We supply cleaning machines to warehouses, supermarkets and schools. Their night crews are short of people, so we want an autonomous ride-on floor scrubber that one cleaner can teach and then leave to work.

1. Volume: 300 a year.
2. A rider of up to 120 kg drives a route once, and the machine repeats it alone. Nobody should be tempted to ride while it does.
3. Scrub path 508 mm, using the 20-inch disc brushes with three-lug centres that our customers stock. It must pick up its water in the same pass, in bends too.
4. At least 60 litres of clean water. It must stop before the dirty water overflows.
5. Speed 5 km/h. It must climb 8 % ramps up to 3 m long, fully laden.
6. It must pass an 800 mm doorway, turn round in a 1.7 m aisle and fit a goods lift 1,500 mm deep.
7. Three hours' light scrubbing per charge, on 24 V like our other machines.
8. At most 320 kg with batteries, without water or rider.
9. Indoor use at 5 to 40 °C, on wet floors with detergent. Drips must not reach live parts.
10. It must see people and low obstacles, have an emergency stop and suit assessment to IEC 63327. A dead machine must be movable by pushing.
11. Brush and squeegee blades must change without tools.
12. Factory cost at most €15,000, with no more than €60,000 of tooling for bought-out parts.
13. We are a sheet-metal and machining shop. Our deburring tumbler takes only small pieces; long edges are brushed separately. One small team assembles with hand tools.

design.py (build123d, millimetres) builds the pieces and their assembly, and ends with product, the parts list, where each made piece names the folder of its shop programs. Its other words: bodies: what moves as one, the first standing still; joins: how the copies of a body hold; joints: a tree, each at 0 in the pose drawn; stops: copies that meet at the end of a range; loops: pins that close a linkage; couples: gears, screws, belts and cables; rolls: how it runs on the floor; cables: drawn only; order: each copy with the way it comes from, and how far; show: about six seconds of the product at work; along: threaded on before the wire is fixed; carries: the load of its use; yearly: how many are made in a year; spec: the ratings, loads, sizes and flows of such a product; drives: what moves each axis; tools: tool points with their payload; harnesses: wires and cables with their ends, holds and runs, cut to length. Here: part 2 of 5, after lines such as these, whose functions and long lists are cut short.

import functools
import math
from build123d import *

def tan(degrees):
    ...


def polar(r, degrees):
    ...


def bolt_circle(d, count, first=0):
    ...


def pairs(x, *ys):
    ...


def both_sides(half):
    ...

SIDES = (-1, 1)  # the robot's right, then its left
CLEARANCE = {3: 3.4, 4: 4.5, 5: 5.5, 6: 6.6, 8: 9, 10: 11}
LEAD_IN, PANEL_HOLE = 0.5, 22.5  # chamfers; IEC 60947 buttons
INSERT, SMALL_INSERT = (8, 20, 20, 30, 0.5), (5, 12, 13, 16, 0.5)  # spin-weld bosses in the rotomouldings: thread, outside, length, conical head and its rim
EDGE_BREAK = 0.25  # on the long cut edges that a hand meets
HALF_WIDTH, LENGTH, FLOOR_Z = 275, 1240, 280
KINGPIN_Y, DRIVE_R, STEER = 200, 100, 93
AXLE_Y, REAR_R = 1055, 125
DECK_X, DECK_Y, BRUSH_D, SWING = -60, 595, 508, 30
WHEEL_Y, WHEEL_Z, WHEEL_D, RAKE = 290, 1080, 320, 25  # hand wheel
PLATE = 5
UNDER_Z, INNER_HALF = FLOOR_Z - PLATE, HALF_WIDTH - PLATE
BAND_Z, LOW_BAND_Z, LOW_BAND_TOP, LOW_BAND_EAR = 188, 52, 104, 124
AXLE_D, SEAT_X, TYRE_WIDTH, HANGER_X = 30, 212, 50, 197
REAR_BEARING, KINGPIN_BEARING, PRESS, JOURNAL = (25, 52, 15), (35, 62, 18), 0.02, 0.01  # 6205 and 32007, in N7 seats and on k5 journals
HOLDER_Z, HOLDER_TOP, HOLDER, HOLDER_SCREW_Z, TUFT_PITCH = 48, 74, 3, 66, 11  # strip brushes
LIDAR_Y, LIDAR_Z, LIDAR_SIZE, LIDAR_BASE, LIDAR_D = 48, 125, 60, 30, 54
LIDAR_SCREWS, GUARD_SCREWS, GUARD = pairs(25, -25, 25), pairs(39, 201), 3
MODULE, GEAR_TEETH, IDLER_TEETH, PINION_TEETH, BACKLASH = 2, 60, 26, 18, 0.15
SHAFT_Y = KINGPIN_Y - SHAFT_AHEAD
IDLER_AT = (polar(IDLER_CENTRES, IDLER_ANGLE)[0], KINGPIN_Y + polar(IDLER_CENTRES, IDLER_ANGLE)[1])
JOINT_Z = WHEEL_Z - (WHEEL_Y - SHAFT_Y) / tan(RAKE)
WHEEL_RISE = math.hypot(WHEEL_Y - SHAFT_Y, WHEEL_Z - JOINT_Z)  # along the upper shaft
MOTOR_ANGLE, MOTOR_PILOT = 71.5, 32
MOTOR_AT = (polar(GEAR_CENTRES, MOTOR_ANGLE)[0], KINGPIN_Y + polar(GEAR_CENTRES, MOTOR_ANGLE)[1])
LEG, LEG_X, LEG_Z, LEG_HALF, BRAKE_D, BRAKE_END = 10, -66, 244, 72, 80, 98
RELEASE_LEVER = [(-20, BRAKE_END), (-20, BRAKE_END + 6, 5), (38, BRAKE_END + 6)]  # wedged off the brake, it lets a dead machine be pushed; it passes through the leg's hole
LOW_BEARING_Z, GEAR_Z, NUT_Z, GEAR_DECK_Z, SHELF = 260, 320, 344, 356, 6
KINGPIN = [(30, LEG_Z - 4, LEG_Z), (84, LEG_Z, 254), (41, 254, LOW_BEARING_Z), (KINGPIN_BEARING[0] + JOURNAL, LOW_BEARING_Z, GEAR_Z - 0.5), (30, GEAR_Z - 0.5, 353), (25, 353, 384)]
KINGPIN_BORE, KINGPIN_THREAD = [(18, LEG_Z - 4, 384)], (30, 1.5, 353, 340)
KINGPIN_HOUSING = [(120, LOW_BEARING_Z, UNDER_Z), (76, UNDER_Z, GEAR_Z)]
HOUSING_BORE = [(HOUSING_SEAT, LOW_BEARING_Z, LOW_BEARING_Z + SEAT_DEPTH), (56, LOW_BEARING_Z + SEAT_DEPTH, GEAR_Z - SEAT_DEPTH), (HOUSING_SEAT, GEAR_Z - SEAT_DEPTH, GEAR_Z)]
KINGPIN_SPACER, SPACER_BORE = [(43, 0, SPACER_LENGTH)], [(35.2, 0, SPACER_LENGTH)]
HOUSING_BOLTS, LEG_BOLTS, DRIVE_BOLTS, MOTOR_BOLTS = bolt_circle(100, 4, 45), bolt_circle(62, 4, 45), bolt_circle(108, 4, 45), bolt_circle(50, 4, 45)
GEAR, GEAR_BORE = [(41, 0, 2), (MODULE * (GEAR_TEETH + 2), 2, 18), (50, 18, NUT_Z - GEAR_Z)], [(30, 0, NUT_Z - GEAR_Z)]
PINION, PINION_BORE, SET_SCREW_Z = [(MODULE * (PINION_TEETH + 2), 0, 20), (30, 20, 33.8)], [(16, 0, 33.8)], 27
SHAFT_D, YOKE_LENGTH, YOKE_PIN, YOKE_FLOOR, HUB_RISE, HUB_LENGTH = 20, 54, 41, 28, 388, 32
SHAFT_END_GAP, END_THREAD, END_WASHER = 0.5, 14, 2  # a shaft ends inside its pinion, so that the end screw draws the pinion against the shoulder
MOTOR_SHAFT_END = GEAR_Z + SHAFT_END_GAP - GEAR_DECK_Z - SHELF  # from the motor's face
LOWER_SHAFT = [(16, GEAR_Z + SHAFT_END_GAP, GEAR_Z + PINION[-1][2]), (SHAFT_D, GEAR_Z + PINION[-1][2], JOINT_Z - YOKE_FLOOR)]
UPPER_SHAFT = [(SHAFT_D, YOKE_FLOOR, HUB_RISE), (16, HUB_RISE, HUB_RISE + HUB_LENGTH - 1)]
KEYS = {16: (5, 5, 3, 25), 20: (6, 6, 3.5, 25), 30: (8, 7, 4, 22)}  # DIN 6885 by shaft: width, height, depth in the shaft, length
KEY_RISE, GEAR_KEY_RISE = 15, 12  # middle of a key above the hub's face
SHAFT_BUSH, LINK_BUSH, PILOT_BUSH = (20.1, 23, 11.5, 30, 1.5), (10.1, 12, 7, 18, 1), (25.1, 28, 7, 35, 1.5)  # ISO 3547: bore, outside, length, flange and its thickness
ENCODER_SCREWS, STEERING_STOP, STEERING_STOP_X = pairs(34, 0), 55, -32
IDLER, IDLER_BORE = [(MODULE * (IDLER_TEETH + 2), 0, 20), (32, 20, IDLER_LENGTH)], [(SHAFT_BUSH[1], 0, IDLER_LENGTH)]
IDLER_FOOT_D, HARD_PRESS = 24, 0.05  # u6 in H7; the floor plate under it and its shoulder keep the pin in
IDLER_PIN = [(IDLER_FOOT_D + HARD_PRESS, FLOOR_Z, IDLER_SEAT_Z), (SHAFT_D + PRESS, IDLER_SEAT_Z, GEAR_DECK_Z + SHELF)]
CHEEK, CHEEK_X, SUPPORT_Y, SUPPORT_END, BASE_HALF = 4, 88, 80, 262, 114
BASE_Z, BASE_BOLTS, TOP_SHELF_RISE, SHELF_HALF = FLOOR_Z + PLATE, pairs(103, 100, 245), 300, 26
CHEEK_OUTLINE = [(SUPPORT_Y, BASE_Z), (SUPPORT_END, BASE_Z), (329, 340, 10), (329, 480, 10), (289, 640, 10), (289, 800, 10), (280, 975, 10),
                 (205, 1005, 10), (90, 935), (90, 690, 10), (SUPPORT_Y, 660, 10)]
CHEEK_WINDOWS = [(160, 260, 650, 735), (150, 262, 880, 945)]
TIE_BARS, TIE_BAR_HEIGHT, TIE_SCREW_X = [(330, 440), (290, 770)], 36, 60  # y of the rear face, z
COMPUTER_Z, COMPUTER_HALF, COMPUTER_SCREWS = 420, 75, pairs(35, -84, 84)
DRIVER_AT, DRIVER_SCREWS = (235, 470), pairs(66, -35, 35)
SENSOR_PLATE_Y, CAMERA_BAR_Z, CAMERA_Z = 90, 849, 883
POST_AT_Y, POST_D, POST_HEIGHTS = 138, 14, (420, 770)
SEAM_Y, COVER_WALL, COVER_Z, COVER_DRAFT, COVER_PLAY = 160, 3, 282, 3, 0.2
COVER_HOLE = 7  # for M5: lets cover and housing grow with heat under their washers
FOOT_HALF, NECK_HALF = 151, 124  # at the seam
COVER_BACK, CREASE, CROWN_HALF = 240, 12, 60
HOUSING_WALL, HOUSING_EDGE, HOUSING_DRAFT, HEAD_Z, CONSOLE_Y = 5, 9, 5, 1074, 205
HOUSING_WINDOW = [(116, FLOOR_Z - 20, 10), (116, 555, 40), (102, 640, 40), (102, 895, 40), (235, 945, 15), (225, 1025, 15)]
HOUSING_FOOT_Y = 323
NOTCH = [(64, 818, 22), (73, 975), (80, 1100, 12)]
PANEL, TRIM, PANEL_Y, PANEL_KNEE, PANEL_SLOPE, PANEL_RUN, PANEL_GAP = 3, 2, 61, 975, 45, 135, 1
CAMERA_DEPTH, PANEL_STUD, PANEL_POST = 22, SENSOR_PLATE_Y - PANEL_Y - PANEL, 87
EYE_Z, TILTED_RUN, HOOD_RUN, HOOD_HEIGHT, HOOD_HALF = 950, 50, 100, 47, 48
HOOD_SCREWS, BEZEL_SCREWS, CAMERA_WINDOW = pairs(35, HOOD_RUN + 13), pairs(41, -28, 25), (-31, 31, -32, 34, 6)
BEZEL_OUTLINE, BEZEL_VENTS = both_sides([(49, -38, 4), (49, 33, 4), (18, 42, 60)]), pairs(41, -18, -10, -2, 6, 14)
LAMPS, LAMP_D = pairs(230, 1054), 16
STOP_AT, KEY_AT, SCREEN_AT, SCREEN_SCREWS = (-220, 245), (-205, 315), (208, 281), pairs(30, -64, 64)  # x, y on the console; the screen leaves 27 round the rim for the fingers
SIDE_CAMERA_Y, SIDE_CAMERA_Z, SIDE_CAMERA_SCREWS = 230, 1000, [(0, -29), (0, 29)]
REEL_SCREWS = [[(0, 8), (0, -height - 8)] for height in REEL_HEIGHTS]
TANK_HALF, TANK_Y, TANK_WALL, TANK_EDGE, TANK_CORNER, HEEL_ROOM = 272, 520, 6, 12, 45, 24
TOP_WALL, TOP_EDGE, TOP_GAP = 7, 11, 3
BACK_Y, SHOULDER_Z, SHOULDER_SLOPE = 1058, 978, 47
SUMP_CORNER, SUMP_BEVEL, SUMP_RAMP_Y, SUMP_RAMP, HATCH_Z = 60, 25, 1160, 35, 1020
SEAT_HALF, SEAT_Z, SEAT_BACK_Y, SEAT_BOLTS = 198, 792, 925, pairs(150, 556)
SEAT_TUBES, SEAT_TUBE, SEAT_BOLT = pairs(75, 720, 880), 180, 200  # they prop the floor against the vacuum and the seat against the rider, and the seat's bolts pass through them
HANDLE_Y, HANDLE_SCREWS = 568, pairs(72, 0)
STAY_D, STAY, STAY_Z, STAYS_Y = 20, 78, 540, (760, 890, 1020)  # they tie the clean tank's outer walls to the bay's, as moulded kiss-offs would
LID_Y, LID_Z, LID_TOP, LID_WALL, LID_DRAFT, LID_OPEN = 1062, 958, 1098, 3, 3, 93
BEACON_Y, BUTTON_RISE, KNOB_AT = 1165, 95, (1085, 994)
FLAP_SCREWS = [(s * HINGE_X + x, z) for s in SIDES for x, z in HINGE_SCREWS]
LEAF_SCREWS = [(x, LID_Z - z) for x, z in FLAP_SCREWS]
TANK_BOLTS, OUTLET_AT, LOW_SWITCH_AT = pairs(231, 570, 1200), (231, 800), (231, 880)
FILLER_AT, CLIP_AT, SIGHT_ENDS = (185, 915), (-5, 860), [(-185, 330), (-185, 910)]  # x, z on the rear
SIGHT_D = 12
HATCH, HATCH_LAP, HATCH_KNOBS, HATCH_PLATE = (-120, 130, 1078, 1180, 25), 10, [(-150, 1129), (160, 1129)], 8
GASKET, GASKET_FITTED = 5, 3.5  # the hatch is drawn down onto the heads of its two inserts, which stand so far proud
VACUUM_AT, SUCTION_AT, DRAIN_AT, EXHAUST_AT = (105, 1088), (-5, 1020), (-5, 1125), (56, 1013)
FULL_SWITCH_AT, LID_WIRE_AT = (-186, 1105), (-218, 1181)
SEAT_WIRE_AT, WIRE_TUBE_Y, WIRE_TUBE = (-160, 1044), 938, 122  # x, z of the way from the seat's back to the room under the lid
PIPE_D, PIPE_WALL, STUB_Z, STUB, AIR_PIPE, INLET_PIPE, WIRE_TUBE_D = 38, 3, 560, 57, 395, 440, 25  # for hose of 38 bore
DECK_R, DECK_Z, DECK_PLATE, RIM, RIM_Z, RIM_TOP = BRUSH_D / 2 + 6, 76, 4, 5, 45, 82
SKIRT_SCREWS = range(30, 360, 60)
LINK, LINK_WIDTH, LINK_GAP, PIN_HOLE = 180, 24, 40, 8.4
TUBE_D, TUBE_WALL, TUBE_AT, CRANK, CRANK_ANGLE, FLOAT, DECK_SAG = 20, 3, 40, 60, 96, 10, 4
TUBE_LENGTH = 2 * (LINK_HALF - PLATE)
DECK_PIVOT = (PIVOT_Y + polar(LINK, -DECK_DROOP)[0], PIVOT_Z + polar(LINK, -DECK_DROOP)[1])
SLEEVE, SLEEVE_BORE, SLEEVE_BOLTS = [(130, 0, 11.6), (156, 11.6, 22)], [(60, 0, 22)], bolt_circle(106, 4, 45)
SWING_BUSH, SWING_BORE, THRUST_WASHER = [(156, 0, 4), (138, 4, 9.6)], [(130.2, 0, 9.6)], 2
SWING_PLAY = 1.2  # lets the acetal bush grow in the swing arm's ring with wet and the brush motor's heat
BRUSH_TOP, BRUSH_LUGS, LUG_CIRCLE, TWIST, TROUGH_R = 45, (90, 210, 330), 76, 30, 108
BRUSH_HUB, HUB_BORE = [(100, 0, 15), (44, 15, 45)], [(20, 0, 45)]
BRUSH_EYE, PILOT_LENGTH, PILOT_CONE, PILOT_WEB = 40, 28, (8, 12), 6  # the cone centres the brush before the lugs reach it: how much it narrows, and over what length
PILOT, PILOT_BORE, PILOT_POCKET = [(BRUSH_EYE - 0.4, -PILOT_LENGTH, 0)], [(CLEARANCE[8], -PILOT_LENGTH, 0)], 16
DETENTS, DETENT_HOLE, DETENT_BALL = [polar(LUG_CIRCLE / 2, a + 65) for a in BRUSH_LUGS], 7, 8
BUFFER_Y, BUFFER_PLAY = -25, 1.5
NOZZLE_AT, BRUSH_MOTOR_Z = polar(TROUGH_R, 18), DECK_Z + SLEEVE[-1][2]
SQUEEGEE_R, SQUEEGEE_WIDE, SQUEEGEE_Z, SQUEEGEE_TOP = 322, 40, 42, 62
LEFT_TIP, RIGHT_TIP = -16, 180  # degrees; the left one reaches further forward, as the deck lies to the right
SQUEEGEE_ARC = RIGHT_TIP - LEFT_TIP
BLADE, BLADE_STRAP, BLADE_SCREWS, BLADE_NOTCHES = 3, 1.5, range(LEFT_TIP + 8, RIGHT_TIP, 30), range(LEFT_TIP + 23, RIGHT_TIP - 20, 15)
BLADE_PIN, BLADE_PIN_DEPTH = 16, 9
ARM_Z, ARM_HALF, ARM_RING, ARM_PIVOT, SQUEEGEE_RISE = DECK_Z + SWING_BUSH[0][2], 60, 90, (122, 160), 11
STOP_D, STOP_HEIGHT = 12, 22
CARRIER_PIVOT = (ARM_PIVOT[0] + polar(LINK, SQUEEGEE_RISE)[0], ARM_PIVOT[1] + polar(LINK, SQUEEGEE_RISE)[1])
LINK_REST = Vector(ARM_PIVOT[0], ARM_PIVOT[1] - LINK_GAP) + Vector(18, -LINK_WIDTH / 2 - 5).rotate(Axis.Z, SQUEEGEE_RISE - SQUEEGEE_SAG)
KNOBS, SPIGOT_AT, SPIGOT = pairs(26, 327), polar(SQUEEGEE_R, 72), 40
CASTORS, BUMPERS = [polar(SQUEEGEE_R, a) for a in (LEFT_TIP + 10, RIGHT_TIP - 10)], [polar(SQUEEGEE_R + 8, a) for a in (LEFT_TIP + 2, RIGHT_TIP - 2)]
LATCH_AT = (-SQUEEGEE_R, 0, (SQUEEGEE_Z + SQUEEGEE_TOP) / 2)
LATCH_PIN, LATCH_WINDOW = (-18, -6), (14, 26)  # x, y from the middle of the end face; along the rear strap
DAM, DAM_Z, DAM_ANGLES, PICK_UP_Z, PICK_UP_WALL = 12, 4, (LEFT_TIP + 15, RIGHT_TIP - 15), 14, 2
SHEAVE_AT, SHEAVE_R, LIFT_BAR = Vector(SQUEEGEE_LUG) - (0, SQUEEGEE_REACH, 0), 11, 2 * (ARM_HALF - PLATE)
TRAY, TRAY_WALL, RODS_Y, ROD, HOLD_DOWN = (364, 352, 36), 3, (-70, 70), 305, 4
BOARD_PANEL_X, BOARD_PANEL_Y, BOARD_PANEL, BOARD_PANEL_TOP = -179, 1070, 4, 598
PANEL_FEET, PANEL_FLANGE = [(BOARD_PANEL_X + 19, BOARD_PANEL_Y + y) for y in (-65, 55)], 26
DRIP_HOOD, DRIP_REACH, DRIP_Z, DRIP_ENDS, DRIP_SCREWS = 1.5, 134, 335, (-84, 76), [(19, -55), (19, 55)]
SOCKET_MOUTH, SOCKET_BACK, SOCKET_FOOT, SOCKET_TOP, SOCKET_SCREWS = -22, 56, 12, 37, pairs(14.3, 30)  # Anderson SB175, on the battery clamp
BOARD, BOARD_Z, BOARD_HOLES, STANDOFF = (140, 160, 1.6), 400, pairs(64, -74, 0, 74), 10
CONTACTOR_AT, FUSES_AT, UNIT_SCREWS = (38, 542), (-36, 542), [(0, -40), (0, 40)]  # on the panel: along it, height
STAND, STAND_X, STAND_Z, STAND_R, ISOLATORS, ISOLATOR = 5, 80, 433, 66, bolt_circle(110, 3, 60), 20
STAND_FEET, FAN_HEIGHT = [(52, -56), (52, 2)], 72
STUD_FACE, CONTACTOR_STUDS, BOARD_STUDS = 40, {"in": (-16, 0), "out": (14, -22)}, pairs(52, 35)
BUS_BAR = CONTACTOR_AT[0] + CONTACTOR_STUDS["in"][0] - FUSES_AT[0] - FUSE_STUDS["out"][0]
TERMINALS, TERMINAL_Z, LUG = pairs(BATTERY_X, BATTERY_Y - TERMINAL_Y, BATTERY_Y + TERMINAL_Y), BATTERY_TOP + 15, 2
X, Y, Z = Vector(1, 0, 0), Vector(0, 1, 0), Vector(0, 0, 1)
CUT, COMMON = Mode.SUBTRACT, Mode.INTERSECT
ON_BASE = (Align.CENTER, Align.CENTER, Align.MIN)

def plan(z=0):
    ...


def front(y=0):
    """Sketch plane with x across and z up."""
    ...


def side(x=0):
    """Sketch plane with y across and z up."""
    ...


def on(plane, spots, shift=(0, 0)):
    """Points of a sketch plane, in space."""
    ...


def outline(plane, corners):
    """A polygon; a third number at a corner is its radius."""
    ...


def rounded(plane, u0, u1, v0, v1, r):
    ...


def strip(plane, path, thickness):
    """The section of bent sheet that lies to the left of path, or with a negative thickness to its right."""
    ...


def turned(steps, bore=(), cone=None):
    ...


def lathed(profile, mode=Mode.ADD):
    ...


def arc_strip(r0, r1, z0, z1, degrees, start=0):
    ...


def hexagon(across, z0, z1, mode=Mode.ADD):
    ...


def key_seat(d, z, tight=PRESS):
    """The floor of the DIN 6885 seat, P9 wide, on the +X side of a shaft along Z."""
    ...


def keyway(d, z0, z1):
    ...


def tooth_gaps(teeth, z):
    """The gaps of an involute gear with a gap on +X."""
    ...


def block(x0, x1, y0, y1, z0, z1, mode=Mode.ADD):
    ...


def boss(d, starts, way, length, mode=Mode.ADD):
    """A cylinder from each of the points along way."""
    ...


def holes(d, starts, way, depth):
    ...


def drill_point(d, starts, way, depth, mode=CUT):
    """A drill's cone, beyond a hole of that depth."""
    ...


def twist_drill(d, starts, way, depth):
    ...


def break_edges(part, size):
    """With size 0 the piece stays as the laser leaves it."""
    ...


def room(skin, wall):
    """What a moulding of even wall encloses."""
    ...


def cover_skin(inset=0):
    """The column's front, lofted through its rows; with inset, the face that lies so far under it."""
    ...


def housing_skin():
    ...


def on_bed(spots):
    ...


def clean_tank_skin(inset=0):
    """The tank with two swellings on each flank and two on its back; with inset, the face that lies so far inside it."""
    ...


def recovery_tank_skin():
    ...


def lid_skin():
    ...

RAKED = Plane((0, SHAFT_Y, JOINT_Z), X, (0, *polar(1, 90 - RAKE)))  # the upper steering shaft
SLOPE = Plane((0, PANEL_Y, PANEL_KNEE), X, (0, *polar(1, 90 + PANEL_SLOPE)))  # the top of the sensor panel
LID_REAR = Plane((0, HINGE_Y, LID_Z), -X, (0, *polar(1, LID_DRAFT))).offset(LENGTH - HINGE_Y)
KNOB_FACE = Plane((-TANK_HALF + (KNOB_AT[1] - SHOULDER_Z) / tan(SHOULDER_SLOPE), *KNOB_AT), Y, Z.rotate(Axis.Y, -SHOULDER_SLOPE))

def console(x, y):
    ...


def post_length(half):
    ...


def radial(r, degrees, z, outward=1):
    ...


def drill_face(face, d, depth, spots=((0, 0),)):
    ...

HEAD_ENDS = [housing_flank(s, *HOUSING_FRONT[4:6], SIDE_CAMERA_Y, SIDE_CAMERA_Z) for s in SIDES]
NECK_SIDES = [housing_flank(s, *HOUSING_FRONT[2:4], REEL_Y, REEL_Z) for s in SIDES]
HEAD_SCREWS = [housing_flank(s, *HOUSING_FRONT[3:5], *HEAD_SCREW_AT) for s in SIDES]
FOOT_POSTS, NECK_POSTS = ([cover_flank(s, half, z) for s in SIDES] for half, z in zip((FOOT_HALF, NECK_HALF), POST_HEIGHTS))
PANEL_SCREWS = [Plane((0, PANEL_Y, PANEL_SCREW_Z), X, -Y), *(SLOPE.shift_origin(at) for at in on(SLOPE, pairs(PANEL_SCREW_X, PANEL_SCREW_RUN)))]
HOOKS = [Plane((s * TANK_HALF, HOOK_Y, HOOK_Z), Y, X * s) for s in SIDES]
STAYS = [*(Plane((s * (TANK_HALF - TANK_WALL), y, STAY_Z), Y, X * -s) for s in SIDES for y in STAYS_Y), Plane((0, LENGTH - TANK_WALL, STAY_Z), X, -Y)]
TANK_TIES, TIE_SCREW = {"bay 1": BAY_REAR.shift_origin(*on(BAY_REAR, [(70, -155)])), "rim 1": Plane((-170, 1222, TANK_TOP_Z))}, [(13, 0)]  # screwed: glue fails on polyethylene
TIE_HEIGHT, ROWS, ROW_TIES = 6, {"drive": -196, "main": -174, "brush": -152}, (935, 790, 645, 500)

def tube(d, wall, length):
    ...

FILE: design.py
def make_lidar_guard():
    path = [(PLATE, 212), (PLATE, LIDAR_Z - GUARD, 2 * GUARD), (LIDAR_Y + 33, LIDAR_Z - GUARD)]
    with BuildPart() as p:
        extrude(strip(side(), path, GUARD), 47, both=True)
        extrude(rounded(front(), -39, 39, 146, 192, 6), 2 * PLATE, dir=Y, mode=CUT)
        holes(CLEARANCE[5], on(front(PLATE), GUARD_SCREWS), Y, GUARD)
        holes(CLEARANCE[3], on(plan(LIDAR_Z), LIDAR_SCREWS, (0, LIDAR_Y)), -Z, GUARD)
    return p.part


# ======== Steering
def make_kingpin_housing():
    with BuildPart() as p:
        turned(KINGPIN_HOUSING, HOUSING_BORE)
        holes(8, on(plan(UNDER_Z), HOUSING_BOLTS), -Z, UNDER_Z - LOW_BEARING_Z)
    return p.part


def make_kingpin():
    with BuildPart() as p:
        turned(KINGPIN, KINGPIN_BORE)
        holes(8, on(plan(LEG_Z), LEG_BOLTS), Z, LOW_BEARING_Z - LEG_Z)
        extrude(key_seat(30, GEAR_Z + GEAR_KEY_RISE), 10, mode=CUT)
    return p.part


def make_kingpin_spacer():
    with BuildPart() as p:
        turned(KINGPIN_SPACER, SPACER_BORE)
    return p.part


def make_drive_leg():
    outer = LEG_X - LEG
    with BuildPart() as p:
        extrude(strip(front(), [(46, LEG_Z), (outer, LEG_Z, LEG + 16), (outer, DRIVE_R)], LEG), LEG_HALF, both=True)
        boss(2 * LEG_HALF, [(outer, 0, DRIVE_R)], X, LEG)
        fillet(p.edges().filter_by(Axis.Z).group_by(Axis.X)[-1], 35)
        holes(BRAKE_D + 0.5, [(outer, 0, DRIVE_R)], X, LEG)
        holes(CLEARANCE[8], on(side(outer), DRIVE_BOLTS, (0, DRIVE_R)), X, LEG)
        holes(KINGPIN[0][0] + 0.4, [(0, 0, LEG_Z)], -Z, LEG)
        holes(CLEARANCE[8], on(plan(LEG_Z), LEG_BOLTS), -Z, LEG)
    return p.part


def make_steering_stop():
    """A gusset that the drive leg meets edge on."""
    drop = UNDER_Z - LEG_Z + LEG
    with BuildPart() as p:
        extrude(outline(side(), [(0, 0), (0, -drop), (14, -drop, 5), (STEERING_STOP, -6), (STEERING_STOP, 0)]), PLATE / 2, both=True)
    return p.part


def make_steering_gear():
    _, z0, z1 = GEAR[1]
    with BuildPart() as p:
        turned(GEAR, GEAR_BORE)
        extrude(tooth_gaps(GEAR_TEETH, z0), z1 - z0, dir=Z, mode=CUT)
        keyway(*GEAR_BORE[0])
    return p.part


def make_pinion():
    _, z0, z1 = PINION[0]
    with BuildPart() as p:
        turned(PINION, PINION_BORE)
        extrude(tooth_gaps(PINION_TEETH, z0), z1 - z0, dir=Z, mode=CUT)
        keyway(*PINION_BORE[0])
        holes(5, [(0, 0, SET_SCREW_Z)], -X, PINION[1][0])
    return p.part


def make_idler():
    _, z0, z1 = IDLER[0]
    with BuildPart() as p:
        turned(IDLER, IDLER_BORE)
        extrude(tooth_gaps(IDLER_TEETH, z0), z1 - z0, dir=Z, mode=CUT)
    return p.part


def make_idler_pin():
    with BuildPart() as p:
        turned(IDLER_PIN)
    return p.part


def make_lower_shaft():
    with BuildPart() as p:
        turned(LOWER_SHAFT)
        extrude(key_seat(16, GEAR_Z + KEY_RISE), 10, mode=CUT)
        holes(6, [(-SHAFT_D, 0, JOINT_Z - YOKE_PIN)], X, 2 * SHAFT_D)
        holes(6, [(0, 0, LOWER_SHAFT[0][1])], Z, END_THREAD)
    return p.part


def make_upper_shaft():
    with BuildPart() as p:
        turned(UPPER_SHAFT)
        extrude(key_seat(16, HUB_RISE + KEY_RISE), 10, mode=CUT)
        holes(6, [(0, -SHAFT_D, YOKE_PIN)], Y, 2 * SHAFT_D)
        holes(6, [(0, 0, UPPER_SHAFT[-1][2])], -Z, END_THREAD)
    return p.part


def make_support_base():
    with BuildPart() as p:
        extrude(rounded(plan(), -BASE_HALF, BASE_HALF, SUPPORT_Y - 4, SUPPORT_END, 8), PLATE, dir=Z)
        holes(GEAR[1][0] + 2, [(0, KINGPIN_Y, 0)], Z, PLATE)
        holes(PINION[0][0] + 2, [(0, SHAFT_Y, 0)], Z, PLATE)
        holes(IDLER_FOOT_D, on(plan(), [IDLER_AT]), Z, PLATE)
        block(-70, 70, KINGPIN_Y, SUPPORT_END, 0, PLATE, CUT)
        holes(CLEARANCE[8], on(plan(), BASE_BOLTS), Z, PLATE)
    return p.part


def make_support_cheek():
    with BuildPart() as p:
        extrude(outline(side(), CHEEK_OUTLINE), CHEEK, dir=X)
        for window in CHEEK_WINDOWS:
            extrude(rounded(side(), *window, 20), CHEEK, dir=X, mode=CUT)
        holes(4, on(side(), DRIVER_SCREWS, DRIVER_AT), X, CHEEK)
    return p.part


def make_gear_deck():
    y0 = SUPPORT_Y + CHEEK
    with BuildPart() as p:
        extrude(outline(plan(), [(-CHEEK_X, y0), (CHEEK_X, y0), (CHEEK_X, 320), (-10, 320, 8), (-10, 240, 12), (-CHEEK_X, 240)]), SHELF, dir=Z)
        holes(SHAFT_BUSH[1], [(0, SHAFT_Y, 0)], Z, SHELF)
        holes(SHAFT_D, on(plan(), [IDLER_AT]), Z, SHELF)
        holes(PILOT_BUSH[1], [(0, KINGPIN_Y, 0)], Z, SHELF)  # its bush centres the deck on the kingpin, and so sets all three meshes
        holes(MOTOR_PILOT, on(plan(), [MOTOR_AT]), Z, SHELF)
        holes(CLEARANCE[5], on(plan(), MOTOR_BOLTS, MOTOR_AT), Z, SHELF)
        holes(3, on(plan(), ENCODER_SCREWS, (0, KINGPIN_Y)), Z, SHELF)
    return p.part


def make_shaft_shelf():
    with BuildPart() as p:
        Box(2 * CHEEK_X, 2 * SHELF_HALF, SHELF, align=ON_BASE)
        Hole(SHAFT_BUSH[1] / 2)
    return p.part


def cross_plate(height, d, spots, thickness=CHEEK):
    """A plate that stands between the cheeks."""
    with BuildPart() as p:
        block(-CHEEK_X, CHEEK_X, 0, thickness, -height / 2, height / 2)
        holes(d, on(front(), spots), Y, thickness)
    return p.part


def make_computer_plate():
    return cross_plate(2 * COMPUTER_HALF + 40, 4, COMPUTER_SCREWS)


def make_tie_bar():
    return cross_plate(TIE_BAR_HEIGHT, 5, pairs(TIE_SCREW_X, 0), SHELF)


def make_camera_bar():
    with BuildPart() as p:
        block(-CHEEK_X, CHEEK_X, 0, CHEEK, -25, 25)
    return p.part


def panel_post(length):
    """Carries the sensor panel on its end at the origin."""
    with BuildPart() as p:
        boss(POST_D, [(0, 0, 0)], -Z, length)
        holes(5, [(0, 0, 0)], -Z, 13)
    return p.part


def make_panel_stud():
    return panel_post(PANEL_STUD)


def make_panel_post():
    return panel_post(PANEL_POST)


def cover_post(half):
    """Its free end lies at the origin; the other is mitred to the cheek."""
    length = post_length(half)
    with BuildPart() as p:
        boss(POST_D, [(0, 0, 0)], -Z, length + 2)
        split(bisect_by=Plane((0, 0, -length), X, (0, tan(COVER_DRAFT), 1)))
        holes(5, [(0, 0, 0)], -Z, 13)
    return p.part


def make_foot_post():
    return cover_post(FOOT_HALF)


def make_neck_post():
    return cover_post(NECK_HALF)


# ======== Column
def make_column_cover():
    with BuildPart() as p:
        add(cover_skin())
        block(-LENGTH, LENGTH, 0, SEAM_Y, COVER_Z, LENGTH, COMMON)
        add(cover_skin(COVER_WALL), mode=CUT)
        extrude(outline(front(), both_sides(NOTCH)), COVER_BACK, dir=Y, mode=CUT)
        with Locations(*FOOT_POSTS, *NECK_POSTS):
            Cylinder(COVER_HOLE / 2, 4 * COVER_WALL, mode=CUT)
    return p.part


def housing_window():
    return outline(front(SEAM_Y + HOUSING_EDGE + 3), both_sides(HOUSING_WINDOW))


def housing_foot():
    half = HOUSING_WINDOW[0][0]
    return rounded(plan(FLOOR_Z + HOUSING_EDGE), -half, half, SEAM_Y - 20, HOUSING_FOOT_Y, 15)


def housing_inserts():
    """Face, and places on it."""
    return [(console(*SCREEN_AT), SCREEN_SCREWS), *((face, SIDE_CAMERA_SCREWS) for face in HEAD_ENDS), *zip(NECK_SIDES, REEL_SCREWS), *((face, [(0, 0)]) for face in HEAD_SCREWS)]


def housing_holes():
    """Face, diameter, depth and places on the face of everything that is drilled in the column housing."""
    middle = [(0, 0)]
    through = [(RAKED.offset((console(0, CONSOLE_Y).origin - RAKED.origin).dot(RAKED.z_dir)), SHAFT_D + 4, middle),
               (console(*STOP_AT), PANEL_HOLE, middle), (console(*KEY_AT), PANEL_HOLE, middle), (console(*SCREEN_AT), 25, middle),
               (front(SEAM_Y), LAMP_D + 0.5, LAMPS), *((face, 25, middle) for face in HEAD_ENDS),
               *((face, SMALL_INSERT[1], spots) for face, spots in housing_inserts()),
               *((Plane((0, y + HOUSING_WALL, z), X, Y), COVER_HOLE, pairs(TIE_SCREW_X, 0)) for y, z in TIE_BARS)]
    return [(face, d, HOUSING_WALL + 1, spots) for face, d, spots in through] + [(face, *SMALL_INSERT[3:], spots) for face, spots in housing_inserts()]


def make_column_housing():
    with BuildPart() as p:
        add(housing_skin())
        add(room(housing_skin(), HOUSING_WALL), mode=CUT)
        extrude(housing_window(), 20, dir=-Y, mode=CUT)
        extrude(housing_foot(), 20, dir=-Z, mode=CUT)
        for face, d, depth, spots in housing_holes():
            twist_drill(d, on(face.offset(1), spots), -face.z_dir, depth + 1)
    return p.part


def make_sensor_panel():
    run, rise = polar(PANEL_RUN, PANEL_SLOPE)
    (low_half, low_z, corner), (knee_half, _) = NOTCH[:2]
    path = [(PANEL_Y, low_z + PANEL_GAP), (PANEL_Y, PANEL_KNEE, 2 * PANEL), (PANEL_Y + run, PANEL_KNEE + rise)]
    half = knee_half - PANEL_GAP
    with BuildPart() as p:
        extrude(strip(side(), path, -PANEL), half, both=True)
        taper = [(low_half - PANEL_GAP, low_z + PANEL_GAP, corner), (half, PANEL_KNEE - 5), (half, HEAD_Z)]
        extrude(outline(front(), both_sides(taper)), SEAM_Y, dir=Y, mode=COMMON)
        extrude(rounded(front(PANEL_Y).shift_origin((0, PANEL_Y, CAMERA_Z)), *CAMERA_WINDOW), PANEL, dir=Y, mode=CUT)
        holes(CLEARANCE[3], on(front(PANEL_Y), BEZEL_SCREWS + BEZEL_VENTS, (0, CAMERA_Z)), Y, PANEL)
        holes(PANEL_HOLE, [(0, PANEL_Y, EYE_Z)], Y, PANEL)
        drill_face(SLOPE, LIDAR_D + 1, PANEL, [(0, TILTED_RUN)])
        holes(CLEARANCE[3], on(SLOPE, LIDAR_SCREWS, (0, TILTED_RUN)), -SLOPE.z_dir, PANEL)
        drill_face(SLOPE, 3, PANEL, HOOD_SCREWS)
        for face in PANEL_SCREWS:
            drill_face(face, CLEARANCE[5], PANEL)
    return p.part


def make_camera_bezel():
    with BuildPart() as p:
        extrude(outline(plan(), BEZEL_OUTLINE), TRIM, dir=Z)
        extrude(rounded(plan(), *CAMERA_WINDOW), TRIM, dir=Z, mode=CUT)
        holes(CLEARANCE[3], on(plan(), BEZEL_SCREWS), Z, TRIM)
        holes(4.5, on(plan(), BEZEL_VENTS), Z, TRIM)
    return p.part


def make_lidar_hood():
    path = [(TILTED_RUN - 36, HOOD_HEIGHT), (HOOD_RUN, HOOD_HEIGHT, 2 * TRIM), (HOOD_RUN, TRIM, TRIM), (HOOD_RUN + 21, TRIM)]
    with BuildPart() as p:
        extrude(strip(side(), path, -TRIM), HOOD_HALF, both=True)
        fillet(p.edges().filter_by(Axis.Z).group_by(Axis.Y)[0], 36)
        holes(CLEARANCE[3], on(plan(), HOOD_SCREWS), Z, TRIM)
    return p.part


# ======== Tanks and lid
def insert_seats(insert, places, way, wall):
    """The hole for an insert, and the countersink in which its head is welded flush."""
    _, outside, _, head, rim = insert
    return [(outside, places, way, wall + 1), (head, places, way, rim)]


def clean_tank_holes():
    """Diameter, places, direction and depth of everything that is drilled in the clean tank."""
    bottom, rear, depth = plan(FLOOR_Z), front(LENGTH), TANK_WALL + 1
    inserts = [(INSERT, on(bottom, TANK_BOLTS), Z), (INSERT, on(rear, [CLIP_AT]), -Y), *((INSERT, [face.origin], -face.z_dir) for face in HOOKS),
               (SMALL_INSERT, on(rear, LEAF_SCREWS), -Y), *((SMALL_INSERT, on(face, TIE_SCREW), -face.z_dir) for face in TANK_TIES.values())]
    return [(25, on(bottom, [OUTLET_AT, LOW_SWITCH_AT]), Z, depth), (50, on(rear, [FILLER_AT]), -Y, depth), (SIGHT_D, on(rear, SIGHT_ENDS), -Y, depth),
            *((STAY_D, [stay.offset(STAY).origin], -stay.z_dir, 24) for stay in STAYS), *(hole for insert in inserts for hole in insert_seats(*insert, TANK_WALL))]


def make_clean_tank():  # 66 litres up to the filler
    with BuildPart() as p:
        add(clean_tank_skin())
        add(clean_tank_skin(TANK_WALL), mode=CUT)
        for hole in clean_tank_holes():
            twist_drill(*hole)
    return p.part


def recovery_tank_holes():
    def under(spots):
        return [at - Z for at in on_bed(spots)]

    return [(PIPE_D, under([VACUUM_AT, SUCTION_AT, DRAIN_AT]), Z, TOP_WALL + 4), (WIRE_TUBE_D, under(SEAT_TUBES), Z, TOP_WALL + 4),
            (WIRE_TUBE_D, on(plan(SEAT_Z), SEAT_TUBES) + on(plan(HATCH_Z), [FULL_SWITCH_AT]), -Z, TOP_WALL + 1),
            (WIRE_TUBE_D, on(front(WIRE_TUBE_Y), [SEAT_WIRE_AT]), Y, 24), (WIRE_TUBE_D, on(front(BACK_Y), [SEAT_WIRE_AT]), -Y, TOP_WALL + 1),
            (INSERT[1], on(plan(HATCH_Z), HATCH_KNOBS), -Z, TOP_WALL + 1),
            *insert_seats(INSERT, on(plan(SEAT_Z), SEAT_BOLTS) + on(plan(SEAT_Z), HANDLE_SCREWS, (0, HANDLE_Y)), -Z, TOP_WALL)]


def hatch_outline(z, lap=0):
    x0, x1, y0, y1, r = HATCH
    return rounded(plan(z), x0 - lap, x1 + lap, y0 - lap, y1 + lap, r + lap)


def make_recovery_tank():  # 70 litres in all, 58 when the level switch stops the work
    with BuildPart() as p:
        add(recovery_tank_skin())
        add(room(recovery_tank_skin(), TOP_WALL), mode=CUT)
        extrude(hatch_outline(HATCH_Z), TOP_WALL + 1, dir=-Z, mode=CUT)
        for hole in recovery_tank_holes():
            twist_drill(*hole)
    return p.part


def lid_holes():
    return [(plan(LID_TOP), PANEL_HOLE, [(0, BEACON_Y)]), (LID_REAR, PANEL_HOLE, [(0, BUTTON_RISE)]), (KNOB_FACE, CLEARANCE[5], [(0, 0)]),
            (LID_REAR, CLEARANCE[5], FLAP_SCREWS)]


def make_lid():
    with BuildPart() as p:
        add(lid_skin())
        add(room(lid_skin(), LID_WALL), mode=CUT)
        block(-LENGTH, LENGTH, LID_Y, 2 * LENGTH, LID_Z, LENGTH, COMMON)
        for face, d, spots in lid_holes():
            drill_face(face, d, LID_WALL + 1, spots)
    return p.part


def make_hatch():
    _, _, y0, y1, r = HATCH
    (x0, _), (x1, _) = HATCH_KNOBS
    with BuildPart() as p:
        extrude(rounded(plan(), x0 - 18, x1 + 18, y0 - HATCH_LAP, y1 + HATCH_LAP, r + HATCH_LAP), HATCH_PLATE, dir=Z)
        holes(CLEARANCE[8], on(plan(), HATCH_KNOBS), Z, HATCH_PLATE)
        holes(8, on(plan(), HANDLE_SCREWS, (0, HATCH_KNOBS[0][1])), Z, HATCH_PLATE)
    return p.part


def make_hatch_gasket():
    with BuildPart() as p:
        extrude(hatch_outline(0, HATCH_LAP), GASKET, dir=Z)
        extrude(hatch_outline(0), GASKET, dir=Z, mode=CUT)
    return p.part


def make_air_pipe():
    return tube(PIPE_D, PIPE_WALL, AIR_PIPE)


def make_inlet_pipe():
    return tube(PIPE_D, PIPE_WALL, INLET_PIPE)


def make_drain_stub():
    return tube(PIPE_D, PIPE_WALL, STUB)


def make_seat_wire_tube():
    return tube(WIRE_TUBE_D, PIPE_WALL, WIRE_TUBE)


def make_seat_tube():
    return tube(WIRE_TUBE_D, PIPE_WALL, SEAT_TUBE)


def make_tank_stay():
    with BuildPart() as p:
        Cylinder(STAY_D / 2, STAY, align=ON_BASE)
    return p.part


# ======== Deck
def make_deck_plate():
    with BuildPart() as p:
        Cylinder(DECK_R, DECK_PLATE, align=ON_BASE)
        Hole(SLEEVE_BORE[0][0] / 2)
        holes(CLEARANCE[8], on(plan(), SLEEVE_BOLTS), Z, DECK_PLATE)
        holes(16, on(plan(), [NOZZLE_AT]), Z, DECK_PLATE)
    return p.part


def make_deck_rim(edge=EDGE_BREAK):
    with BuildPart() as p:
        arc_strip(DECK_R, DECK_R + RIM, RIM_Z, RIM_TOP, 359.8)
        break_edges(p.part, edge)
        for angle in SKIRT_SCREWS:
            drill_face(radial(DECK_R + RIM, angle, HOLDER_SCREW_Z), 5, RIM + 1)
    return p.part


def make_deck_bracket():
    with BuildPart() as p:
        extrude(outline(side(), both_sides([(32, DECK_Z - DECK_PIVOT[1]), (13, 13, 10)])), PLATE / 2, both=True)
        holes(PIN_HOLE, on(side(-PLATE), [(0, 0), (0, -LINK_GAP)]), X, 2 * PLATE)
    return p.part


def make_deck_buffer():
    """Meets the left side plate when the rim is struck from the right, before the links bend."""
    nose = INNER_HALF - BUFFER_PLAY - DECK_X
    corners = [(DECK_R - 100, DECK_Z), (DECK_R - 2, DECK_Z), (DECK_R - 2, 130, 20), (nose, BAND_Z, 5), (nose, BAND_Z + 24, 3), (nose - 24, BAND_Z + 24, 20), (DECK_R - 100, DECK_Z + 12, 5)]
    with BuildPart() as p:
        extrude(outline(front(BUFFER_Y), corners), PLATE / 2, both=True)
    return p.part


def make_swing_stop():
    with BuildPart() as p:
        Cylinder(STOP_D / 2, STOP_HEIGHT, align=ON_BASE)
    return p.part


def make_link():
    with BuildPart() as p:
        with BuildSketch():
            SlotCenterPoint((LINK / 2, 0), (0, 0), LINK_WIDTH)
        extrude(amount=PLATE / 2, both=True)
        holes(LINK_BUSH[1], on(plan(-PLATE), [(0, 0), (LINK, 0)]), Z, 2 * PLATE)
    return p.part


def make_crank_link():
    pin = Vector(polar(CRANK, CRANK_ANGLE))
    with BuildPart() as p:
        extrude(outline(plan(), [(-12, -12, 11), (LINK + 12, -12, 11), (LINK + 12, 12, 11), (18, 12, 12), (pin.X + FLOAT / 2 + 11, pin.Y + 11, 9), (pin.X - FLOAT / 2 - 12, pin.Y + 11, 9)]), PLATE / 2, both=True)
        holes(LINK_BUSH[1], on(plan(-PLATE), [(0, 0), (LINK, 0)]), Z, 2 * PLATE)
        with BuildSketch():  # the slot lets the deck follow the floor, 14 up and down
            SlotCenterPoint(pin, pin + X * FLOAT / 2, 10.3)
        extrude(amount=PLATE, both=True, mode=CUT)
    return p.part


def make_lift_tube():
    return tube(TUBE_D, TUBE_WALL, TUBE_LENGTH)


def make_motor_sleeve():
    with BuildPart() as p:
        turned(SLEEVE, SLEEVE_BORE)
        holes(CLEARANCE[8], on(plan(), SLEEVE_BOLTS), Z, SLEEVE[-1][2])
    return p.part

def make_swing_bush():
    with BuildPart() as p:
        turned(SWING_BUSH, SWING_BORE)
    return p.part


def make_thrust_washer():
    return tube(SWING_BUSH[0][0], 12.7, THRUST_WASHER)


def make_brush_hub():
    with BuildPart() as p:
        turned(BRUSH_HUB, HUB_BORE)
        keyway(*HUB_BORE[0])
        holes(8, on(plan(), [polar(LUG_CIRCLE / 2, a) for a in BRUSH_LUGS]), Z, BRUSH_HUB[0][2])
        holes(12, on(plan(), DETENTS[:1]), Z, BRUSH_HUB[0][2])
    return p.part


def pilot_pocket():
    with BuildSketch(plan(-PILOT_WEB)) as floor:
        Circle(PILOT_POCKET / 2)
    return floor.sketch


def make_brush_pilot():
    with BuildPart() as p:
        turned(PILOT, PILOT_BORE, PILOT_CONE)
        extrude(pilot_pocket(), PILOT_LENGTH, dir=-Z, mode=CUT)
    return p.part


# ======== Squeegee
def link_channel(floor, pivot, half_length):
    """Two cheeks bent up from a floor, with a hole for each link; the right one is low, to pass under the side plate."""
    y, z = pivot
    tops = [(-ARM_HALF, z - LINK_GAP + 12), (ARM_HALF, z + 12)]
    with BuildPart() as channel:
        extrude(strip(front(y), [tops[0], *both_sides([(-ARM_HALF, floor, 2 * PLATE)]), tops[1]], PLATE), half_length, both=True)
        fillet(channel.edges().filter_by(Axis.X).filter_by_position(Axis.Z, tops[0][1] - 1, tops[1][1] + 1), 10)
        holes(PIN_HOLE, on(side(-ARM_HALF), [(y, z), (y, z - LINK_GAP)]), X, 2 * ARM_HALF)
    return channel.part


def make_swing_arm():
    neck = ARM_HALF - 3 * PLATE
    with BuildPart() as p:
        add(link_channel(ARM_Z, ARM_PIVOT, 25))
        holes(PIN_HOLE, [(-ARM_HALF, LINK_REST.X, LINK_REST.Y)], X, 2 * ARM_HALF)
        block(-neck, neck, 0, ARM_PIVOT[0], ARM_Z, ARM_Z + PLATE)
        boss(2 * ARM_RING, [(0, 0, ARM_Z)], Z, PLATE)
        holes(SWING_BUSH[1][0] + SWING_PLAY, [(0, 0, ARM_Z)], Z, PLATE)
    return p.part


def make_squeegee_carrier():
    neck, y, end = ARM_HALF - 3 * PLATE, CARRIER_PIVOT[0], SQUEEGEE_R + SQUEEGEE_WIDE / 2
    with BuildPart() as p:
        add(link_channel(SQUEEGEE_TOP, CARRIER_PIVOT, 13))
        extrude(outline(plan(SQUEEGEE_TOP), both_sides([(neck, y), (neck, end, 6)])), PLATE, dir=Z)
        holes(CLEARANCE[8], on(plan(SQUEEGEE_TOP), KNOBS), Z, PLATE)
        for knob in on(plan(SQUEEGEE_TOP), KNOBS):  # open to the rear: a squeegee that snags pulls out with its knobs
            extrude(outline(Plane(knob), both_sides([(CLEARANCE[8] / 2, 0), (CLEARANCE[8] / 2, 7), (9, end - knob.Y)])), PLATE, dir=Z, mode=CUT)
    return p.part


def blade_holes(d):
    with Locations(*(radial(SQUEEGEE_R, angle, (SQUEEGEE_Z + SQUEEGEE_TOP) / 2) for angle in BLADE_SCREWS)):
        Cylinder(d / 2, 2 * SQUEEGEE_WIDE, mode=CUT)


def blade_faces(s, proud=0):
    """Where the fixings of the front (-1) or rear (1) blade stand."""
    return [radial(SQUEEGEE_R + s * (SQUEEGEE_WIDE / 2 + proud), angle, (SQUEEGEE_Z + SQUEEGEE_TOP) / 2, s) for angle in BLADE_SCREWS]


def thumb_screw_faces(proud=0):
    """All along the front strap, and at the left end of the rear one."""
    return blade_faces(-1, proud) + blade_faces(1, proud)[:1]


def blade_pin_faces():
    """The rear blade and its strap hang on pins, and the latch draws them tight."""
    return blade_faces(1)[1:]


def make_squeegee_body():
    top, height = plan(SQUEEGEE_TOP), SQUEEGEE_TOP - SQUEEGEE_Z
    with BuildPart() as p:
        arc_strip(SQUEEGEE_R - SQUEEGEE_WIDE / 2, SQUEEGEE_R + SQUEEGEE_WIDE / 2, SQUEEGEE_Z, SQUEEGEE_TOP, SQUEEGEE_ARC, LEFT_TIP)
        holes(PIPE_D - 2 * PIPE_WALL, on(top, [SPIGOT_AT]), -Z, height)
        holes(8, on(top, KNOBS + BUMPERS + CASTORS), -Z, height)
        holes(5, [LATCH_AT], Y, 9)
        with Locations(*thumb_screw_faces()):
            Cylinder(2.5, 2 * 11, mode=CUT)
        with Locations(*blade_pin_faces()):
            Cylinder(2.5, 2 * BLADE_PIN_DEPTH, mode=CUT)
    return p.part


def blade_layer(s, under, thickness, z0, notches=(), hole=CLEARANCE[5], edge=0):
    """A strip on the front (-1) or rear (1) face of the squeegee's body."""
    r = SQUEEGEE_R + s * (SQUEEGEE_WIDE / 2 + under)
    with BuildPart() as p:
        arc_strip(*sorted((r, r + s * thickness)), z0, SQUEEGEE_TOP - 1, SQUEEGEE_ARC, LEFT_TIP)
        break_edges(p.part, edge)
        blade_holes(hole)
        if notches:
            with Locations(*(radial(r, angle, 0) for angle in notches)):
                Box(20, 6, 4 * thickness, mode=CUT)
    return p.part


def make_front_blade():
    return blade_layer(-1, 0, BLADE, 0, BLADE_NOTCHES)


def make_rear_blade():
    return blade_layer(1, 0, BLADE, 0)


def make_front_blade_strap(edge=EDGE_BREAK):
    return blade_layer(-1, BLADE, BLADE_STRAP, SQUEEGEE_Z - 10, edge=edge)


def make_rear_blade_strap(edge=EDGE_BREAK):
    x, _, z = LATCH_AT
    with BuildPart() as p:
        add(blade_layer(1, BLADE, BLADE_STRAP, SQUEEGEE_Z - 10, hole=CLEARANCE[6], edge=edge))
        block(x - SQUEEGEE_WIDE, x, *LATCH_WINDOW, z - 5.5, z + 5.5, CUT)
    return p.part


def make_hose_spigot():
    return tube(PIPE_D, PIPE_WALL, SPIGOT)


def make_pickup_tube():
    return tube(PIPE_D - 2 * PIPE_WALL, PICK_UP_WALL, SQUEEGEE_TOP - PICK_UP_Z)


def make_end_dam():
    """Shuts the channel between the blades, so that the air comes in through the front blade's notches."""
    with BuildPart() as p:
        block(-SQUEEGEE_WIDE / 2, SQUEEGEE_WIDE / 2, -DAM / 2, DAM / 2, DAM_Z, SQUEEGEE_Z)
    return p.part


# ======== Battery bay
@functools.cache
def tray_skin():
    with BuildPart() as skin:
        x, y = TRAY[0] / 2 + TRAY_WALL + 3, TRAY[1] / 2 + TRAY_WALL + 3
        height = 3 / tan(LID_DRAFT)
        extrude(rounded(Plane((0, 0, height), X, -Z), -x, x, -y, y, 12), height, taper=LID_DRAFT)
        fillet(skin.edges().group_by(Axis.Z)[0], 2 * TRAY_WALL)
    return skin.part


def make_battery_tray():
    with BuildPart() as p:
        add(tray_skin())
        add(room(tray_skin(), TRAY_WALL), mode=CUT)
        split(bisect_by=plan(TRAY[2]), keep=Keep.BOTTOM)
        holes(CLEARANCE[6], [(0, y, 0) for y in RODS_Y], Z, TRAY_WALL)
    return p.part


def make_battery_clamp():
    with BuildPart() as p:
        extrude(rounded(plan(), -30, 30, RODS_Y[0] - 20, RODS_Y[1] + 20, 8), HOLD_DOWN, dir=Z)
        holes(CLEARANCE[6], [(0, y, 0) for y in RODS_Y], Z, HOLD_DOWN)
        holes(5, on(plan(), SOCKET_SCREWS), Z, HOLD_DOWN)
    return p.part


def make_board_panel():
    path = [(PANEL_FLANGE, BOARD_PANEL_TOP), (-BOARD_PANEL, BOARD_PANEL_TOP, 2 * BOARD_PANEL), (-BOARD_PANEL, FLOOR_Z, 2 * BOARD_PANEL), (PANEL_FLANGE, FLOOR_Z)]
    with BuildPart() as p:
        extrude(strip(front(), path, BOARD_PANEL), 75, both=True)
        holes(3, on(side(), BOARD_HOLES, (0, BOARD_Z)), -X, BOARD_PANEL)
        holes(4, on(side(), UNIT_SCREWS, CONTACTOR_AT) + on(side(), UNIT_SCREWS, FUSES_AT), -X, BOARD_PANEL)
        holes(4, on(plan(FLOOR_Z), PANEL_FEET, (-BOARD_PANEL_X, -BOARD_PANEL_Y)), Z, BOARD_PANEL)
        holes(4, on(plan(BOARD_PANEL_TOP), DRIP_SCREWS), -Z, BOARD_PANEL)
    return p.part


def make_board_hood():
    """Keeps what drips from the tanks off the board, the fuses and the contactor."""
    y0, y1 = DRIP_ENDS
    roof = [(-BOARD_PANEL, BOARD_PANEL_TOP), (DRIP_REACH, BOARD_PANEL_TOP, 2 * DRIP_HOOD), (DRIP_REACH, DRIP_Z)]
    flap = [(y1 - 10, BOARD_PANEL_TOP), (y1 + 4, BOARD_PANEL_TOP, 2 * DRIP_HOOD), (y1 + 4, BOARD_PANEL_TOP - 30)]
    with BuildPart() as p:
        extrude(strip(front(y0), roof, DRIP_HOOD), y1 - y0, dir=Y)
        extrude(strip(side(), flap, DRIP_HOOD), DRIP_REACH - 8, dir=X)
        holes(CLEARANCE[4], on(plan(BOARD_PANEL_TOP), DRIP_SCREWS), Z, DRIP_HOOD)
    return p.part


def make_controller_board():
    with BuildPart() as p:
        Box(*BOARD, align=ON_BASE)
        holes(3.2, on(plan(), BOARD_HOLES), Z, BOARD[2])
        holes(CLEARANCE[5], on(plan(), BOARD_STUDS), Z, BOARD[2])
    return p.part


def make_bus_bar():
    with BuildPart() as p:
        with BuildSketch():
            SlotCenterPoint((BUS_BAR / 2, 0), (0, 0), 18)
        extrude(amount=LUG)
        holes(CLEARANCE[6], on(plan(), [(0, 0), (BUS_BAR, 0)]), Z, LUG)
    return p.part


def make_vacuum_stand():
    path = [(STAND_FEET[0][0] - 12, FLOOR_Z), (STAND_X, FLOOR_Z, 2 * STAND), (STAND_X, STAND_Z, 2 * STAND), (0, STAND_Z)]
    with BuildPart() as p:
        extrude(strip(front(), path, STAND), STAND_R, both=True)
        boss(2 * STAND_R, [(0, 0, STAND_Z)], -Z, STAND)
        holes(86, [(0, 0, STAND_Z)], -Z, STAND)
        holes(CLEARANCE[6], on(plan(STAND_Z), ISOLATORS), -Z, STAND)
        holes(5, on(plan(FLOOR_Z), STAND_FEET), Z, STAND)
    return p.part


# ======== Standard parts
BUTTON_HEADS = {3: (5.7, 1.65, 2), 4: (7.6, 2.2, 2.5), 5: (9.5, 2.75, 3), 6: (10.5, 3.3, 4), 8: (14, 4.4, 5), 10: (17.5, 5.5, 6)}  # ISO 7380: across, high, key
LOCK_NUTS = {5: (8, 4.7, 6.2), 6: (10, 5.2, 7), 8: (13, 6.8, 9.2)}  # ISO 7040: across flats, hexagon, overall
ORIGIN = [(0, 0, 0)]


def make_screw(d, length):
    across, high, key = BUTTON_HEADS[d]
    with BuildPart() as p:
        lathed([(0, -length), (d / 2, -length), (d / 2, 0), (across / 2, 0), (across / 2, high / 4), (across * 0.4, high * 0.7), (across / 4, high), (0, high)])
        hexagon(key, high / 3, high, CUT)
    return p.part


def make_nut(d):
    across, high, overall = LOCK_NUTS[d]
    with BuildPart() as p:
        hexagon(across, 0, high)
        Cylinder(across * 0.45, overall, align=ON_BASE)
        Hole(d / 2)
    return p.part


def make_ring_nut(d, across, high):
    with BuildPart() as p:
        Cylinder(across / 2, high, align=ON_BASE)
        Hole(d / 2)
        with PolarLocations(across / 2, 4):
            Box(3, 4, 2 * high, mode=CUT)
    return p.part


def make_shoulder_screw(shoulder):
    """Shoulder 10, thread M8; the origin lies where the shoulder seats."""
    with BuildPart() as p:
        turned([(8, -15, 0)])
        boss(10, ORIGIN, Z, shoulder)
        turned([(16, shoulder, shoulder + 7)])
        hexagon(5, shoulder + 3, shoulder + 7, CUT)
    return p.part


def make_pin(d, z0, z1):
    with BuildPart() as p:
        turned([(d, z0, z1)])
    return p.part


def make_set_screw():
    with BuildPart() as p:
        turned([(5, -6, 0)])
        hexagon(2.5, -2.5, 0, CUT)
    return p.part


def make_key(d):
    with BuildPart() as p:
        extrude(key_seat(d, 0, tight=0), KEYS[d][1])
    return p.part


def make_bush(bore, outside, length, flange, thickness):
    with BuildPart() as p:
        Cylinder(flange / 2, thickness, align=ON_BASE)
        turned([(outside + 0.08, 0, length)])  # sold so much over its H7 seat
        Hole(bore / 2)
    return p.part


def make_bearing_ring(bore, outside, width, inner):
    race = bore + 0.32 * (outside - bore)
    return tube(race, (race - bore) / 2, width) if inner else tube(outside, (outside - race) / 2 - 0.1, width)


def make_insert(d, outside, length, head, rim):
    with BuildPart() as p:
        turned([(outside, -length, 0)])
        boss(head, ORIGIN, -Z, rim)
        drill_point(head, ORIGIN, -Z, rim, Mode.ADD)
        holes(d, ORIGIN, -Z, length - 2)
    return p.part


def make_seat_bolt():
    with BuildPart() as p:
        hexagon(13, 0, 5.3)
        boss(8, ORIGIN, -Z, SEAT_BOLT)
    return p.part


def make_thumb_screw():
    with BuildPart() as p:
        turned([(5, -12, 0), (10, 0, 2), (16, 2, 6)])
        holes(1.5, on(plan(), bolt_circle(16.5, 12, 15)), Z, 6)
    return p.part


def make_ball_plunger():
    with BuildPart() as p:
        turned([(12, 0, 22)])
        holes(DETENT_BALL + 0.1, ORIGIN, Z, 16)
        block(-6, 6, -1, 1, 20, 22, CUT)
    return p.part


def make_plunger_ball():
    with BuildPart() as p:
        Sphere(DETENT_BALL / 2)
    return p.part


def make_turnbuckle():
    """Lies like a link; its length sets the pitch of the deck or the squeegee."""
    with BuildPart() as p:
        Cylinder(LINK_WIDTH / 2, 6.5)
        block(0, 36, -6, 6, -3.25, 3.25)
        Hole(LINK_BUSH[0] / 2)
        boss(10, [(36, 0, 0)], X, 20)
        for across, x0, x1 in ((17, 50, 55), (14, 55, LINK / 2)):  # lock nut and barrel
            with BuildSketch(side(x0)):
                RegularPolygon(across / 2, 6, major_radius=False)
            extrude(amount=x1 - x0)
        mirror(about=side(LINK / 2))
    return p.part


def make_lift_bar():
    with BuildPart() as p:
        hexagon(13, -LIFT_BAR / 2, LIFT_BAR / 2)
        for s in SIDES:
            holes(8, [(0, 0, s * LIFT_BAR / 2)], Z * -s, 16)
    return p.part


def make_cord_sheave():
    half = [(5.05, 2.5), (SHEAVE_R + 2, 2.5), (SHEAVE_R + 2, 2.1), (SHEAVE_R - 2, 2, 1.9)]
    with BuildPart() as p:
        lathed([*half, *((r, -z, *rest) for r, z, *rest in reversed(half))])
    return p.part


def make_tank_handle():
    """The bow leans toward -Y."""
    x = HANDLE_SCREWS[1][0]
    with BuildPart() as p:
        with BuildPart():
            bow = Plane((0, 0, 0), X, (0, *polar(-1, 30)))
            extrude(strip(bow, both_sides([(x - 10, -10), (x - 10, 48, 22)]), 12), 7, both=True)
            split(bisect_by=plan())
        for s in SIDES:
            extrude(rounded(Plane((s * (x - 5), 0, 0)), -21, 21, -15, 15, 12), 5, dir=Z)
        holes(CLEARANCE[8], on(plan(), HANDLE_SCREWS), Z, 5)
    return p.part


def make_standoff():
    with BuildPart() as p:
        hexagon(5.5, 0, STANDOFF)
        boss(3, ORIGIN, -Z, 5)
        holes(3, [(0, 0, STANDOFF)], -Z, 8)
    return p.part


def make_grommet(d, wall=3, lip=2):
    r = d / 2
    with BuildPart() as p:
        lathed([(r - wall, 2, 1), (r + 2, 2), (r + 2, 0), (r, 0), (r, -PLATE), (r + lip, -PLATE), (r + lip, -PLATE - 2), (r - wall, -PLATE - 2, 1)])
    return p.part


def make_fairlead():
    half = PLATE / 2
    with BuildPart() as p:
        lathed([(4, half + 2, 4), (11, half + 2), (11, half), (8, half), (8, -half - 0.3), (8.5, -half - 0.3), (7.8, -half - 3), (4, -half - 3, 3)])
    return p.part


def make_rubber_sleeve(hole, bore):
    with BuildPart() as p:
        turned([(hole + 0.6, -14, 0), (hole + 5, 0, 3)], [(bore, -14, 3)])
    return p.part


def make_tie_mount():
    with BuildPart() as p:
        Box(20, 20, 2, align=ON_BASE)
        Box(10, 10, TIE_HEIGHT, align=ON_BASE)
        block(-3, 3, -5, 5, 2, 4, CUT)
    return p.part


def make_screwed_tie_mount():
    with BuildPart() as p:
        extrude(rounded(plan(), -7, 20, -7, 7, 3), 2, dir=Z)
        Box(10, 10, TIE_HEIGHT, align=ON_BASE)
        block(-3, 3, -5, 5, 2, 4, CUT)
        holes(CLEARANCE[5], on(plan(), TIE_SCREW), Z, 2)
    return p.part


def make_hand_knob():
    with BuildPart() as p:
        turned([(8, -20, 0), (16, 0, 12), (36, 12, 24)])
        holes(12, on(plan(12), bolt_circle(42, 5)), Z, 12)
    return p.part


def make_isolator():
    with BuildPart() as p:
        turned([(6, -12, 0), (20, 0, ISOLATOR), (6, ISOLATOR, ISOLATOR + 8)])
    return p.part


# ======== Bought drives and wheels
def make_wheel_drive():
    """Motor, gearing and brake, along Z; the flange lies toward +Z."""
    with BuildPart() as p:
        lathed([(0, -24), (60, -24), (60, 34), (66, 34), (66, -LEG_X), (BRAKE_D / 2, -LEG_X), (BRAKE_D / 2, BRAKE_END, 10), (0, BRAKE_END)])
        block(-20, 20, 55, 72, 38, 62)  # terminal box
        extrude(strip(side(), RELEASE_LEVER, -3), 6, both=True)
        holes(8, on(plan(-LEG_X), DRIVE_BOLTS), -Z, 16)
    return p.part


def make_drive_tyre():
    with BuildPart() as p:
        lathed([(0, -34), (45, -34), (52, -28), (78, -28), (80, -32), (DRIVE_R, -32, 8), (DRIVE_R, 32, 8), (60.1, 32), (60.1, -24.1), (0, -24.1)])
    return p.part


def make_rear_wheel():
    half, seat, depth = TYRE_WIDTH / 2, (REAR_BEARING[1] - PRESS) / 2, REAR_BEARING[2]
    section = [(seat - 3, half - depth), (seat, half - depth), (seat, half), (36, half), (40, 6), (92, 6), (96, half), (REAR_R, half, 8)]
    with BuildPart() as p:
        lathed([*section, *((r, -z, *rest) for r, z, *rest in reversed(section))])
    return p.part


def make_steering_motor():
    with BuildPart() as p:
        turned([(MOTOR_PILOT - 0.05, -3, 0), (62, 0, 62), (58, 62, 160)])
        block(-10, 10, -7, 7, 160, 168)  # socket
        holes(20.1, [(0, 0, -3)], Z, 23)
        holes(5, on(plan(), MOTOR_BOLTS), Z, 12)
    return p.part


def make_steering_motor_shaft():
    face = MOTOR_SHAFT_END - SHAFT_END_GAP  # of the pinion
    with BuildPart() as p:
        turned([(16, MOTOR_SHAFT_END, face + PINION[-1][2]), (20, face + PINION[-1][2], 19.9)])
        extrude(key_seat(16, face + KEY_RISE), 10, mode=CUT)
        holes(6, [(0, 0, MOTOR_SHAFT_END)], Z, END_THREAD)
    return p.part


def make_encoder():
    with BuildPart() as p:
        Cylinder(27, 18, align=ON_BASE)
        extrude(rounded(plan(), -40, 40, -7, 7, 4), 3, dir=Z)
        block(-7, 7, -40, -20, 3, 18)  # socket
        Hole(17.1)
        holes(CLEARANCE[3], on(plan(), ENCODER_SCREWS), Z, 3)
    return p.part


def make_joint_yoke():
    """DIN 808, about the joint's centre."""
    with BuildPart() as p:
        extrude(outline(side(), both_sides([(8, -22), (8, 8, 7)])), 18, both=True)
        Box(26, 20, 44, mode=CUT)
        turned([(40, -YOKE_LENGTH, -22)])
        holes(SHAFT_D, [(0, 0, -YOKE_FLOOR)], -Z, YOKE_LENGTH)
        holes(8, [(-20, 0, 0)], X, 40)
        holes(6, [(-20, 0, -YOKE_PIN)], X, 40)
    return p.part


def make_joint_cross():
    with BuildPart() as p:
        Box(14, 14, 14)
        for way in (X, Y):
            boss(10, [way * -12.9], way, 25.8)
            boss(7.9, [way * -18], way, 36)
    return p.part


def make_hand_wheel():
    grip, rise = 14, WHEEL_RISE - HUB_RISE
    rim = WHEEL_D / 2 - grip
    with BuildPart() as p:
        with Locations((0, 0, rise)):
            Torus(rim, grip)
        lathed([(8, 0), (26, 0), (40, 20), (40, 48, 6), (20, 48), (20, 43), (21, 43), (21, 39), (20, 39), (20, HUB_LENGTH), (8, HUB_LENGTH)])
        for angle in (30, 150, 270):
            loft([rounded(radial(26, angle, 26), -8, 8, -24, 24, 5), rounded(radial(rim - 2, angle, rise), -7, 7, -17, 17, 5)])
        keyway(16, 0, HUB_LENGTH)
    return p.part


def make_hub_cap():
    with BuildPart() as p:
        lathed([(18, -8), (19.6, -8), (20.5, -5.2), (19.9, -5.2), (19.9, 0), (28, 0), (26, 3), (0, 4), (0, 1), (18, 1)])
    return p.part
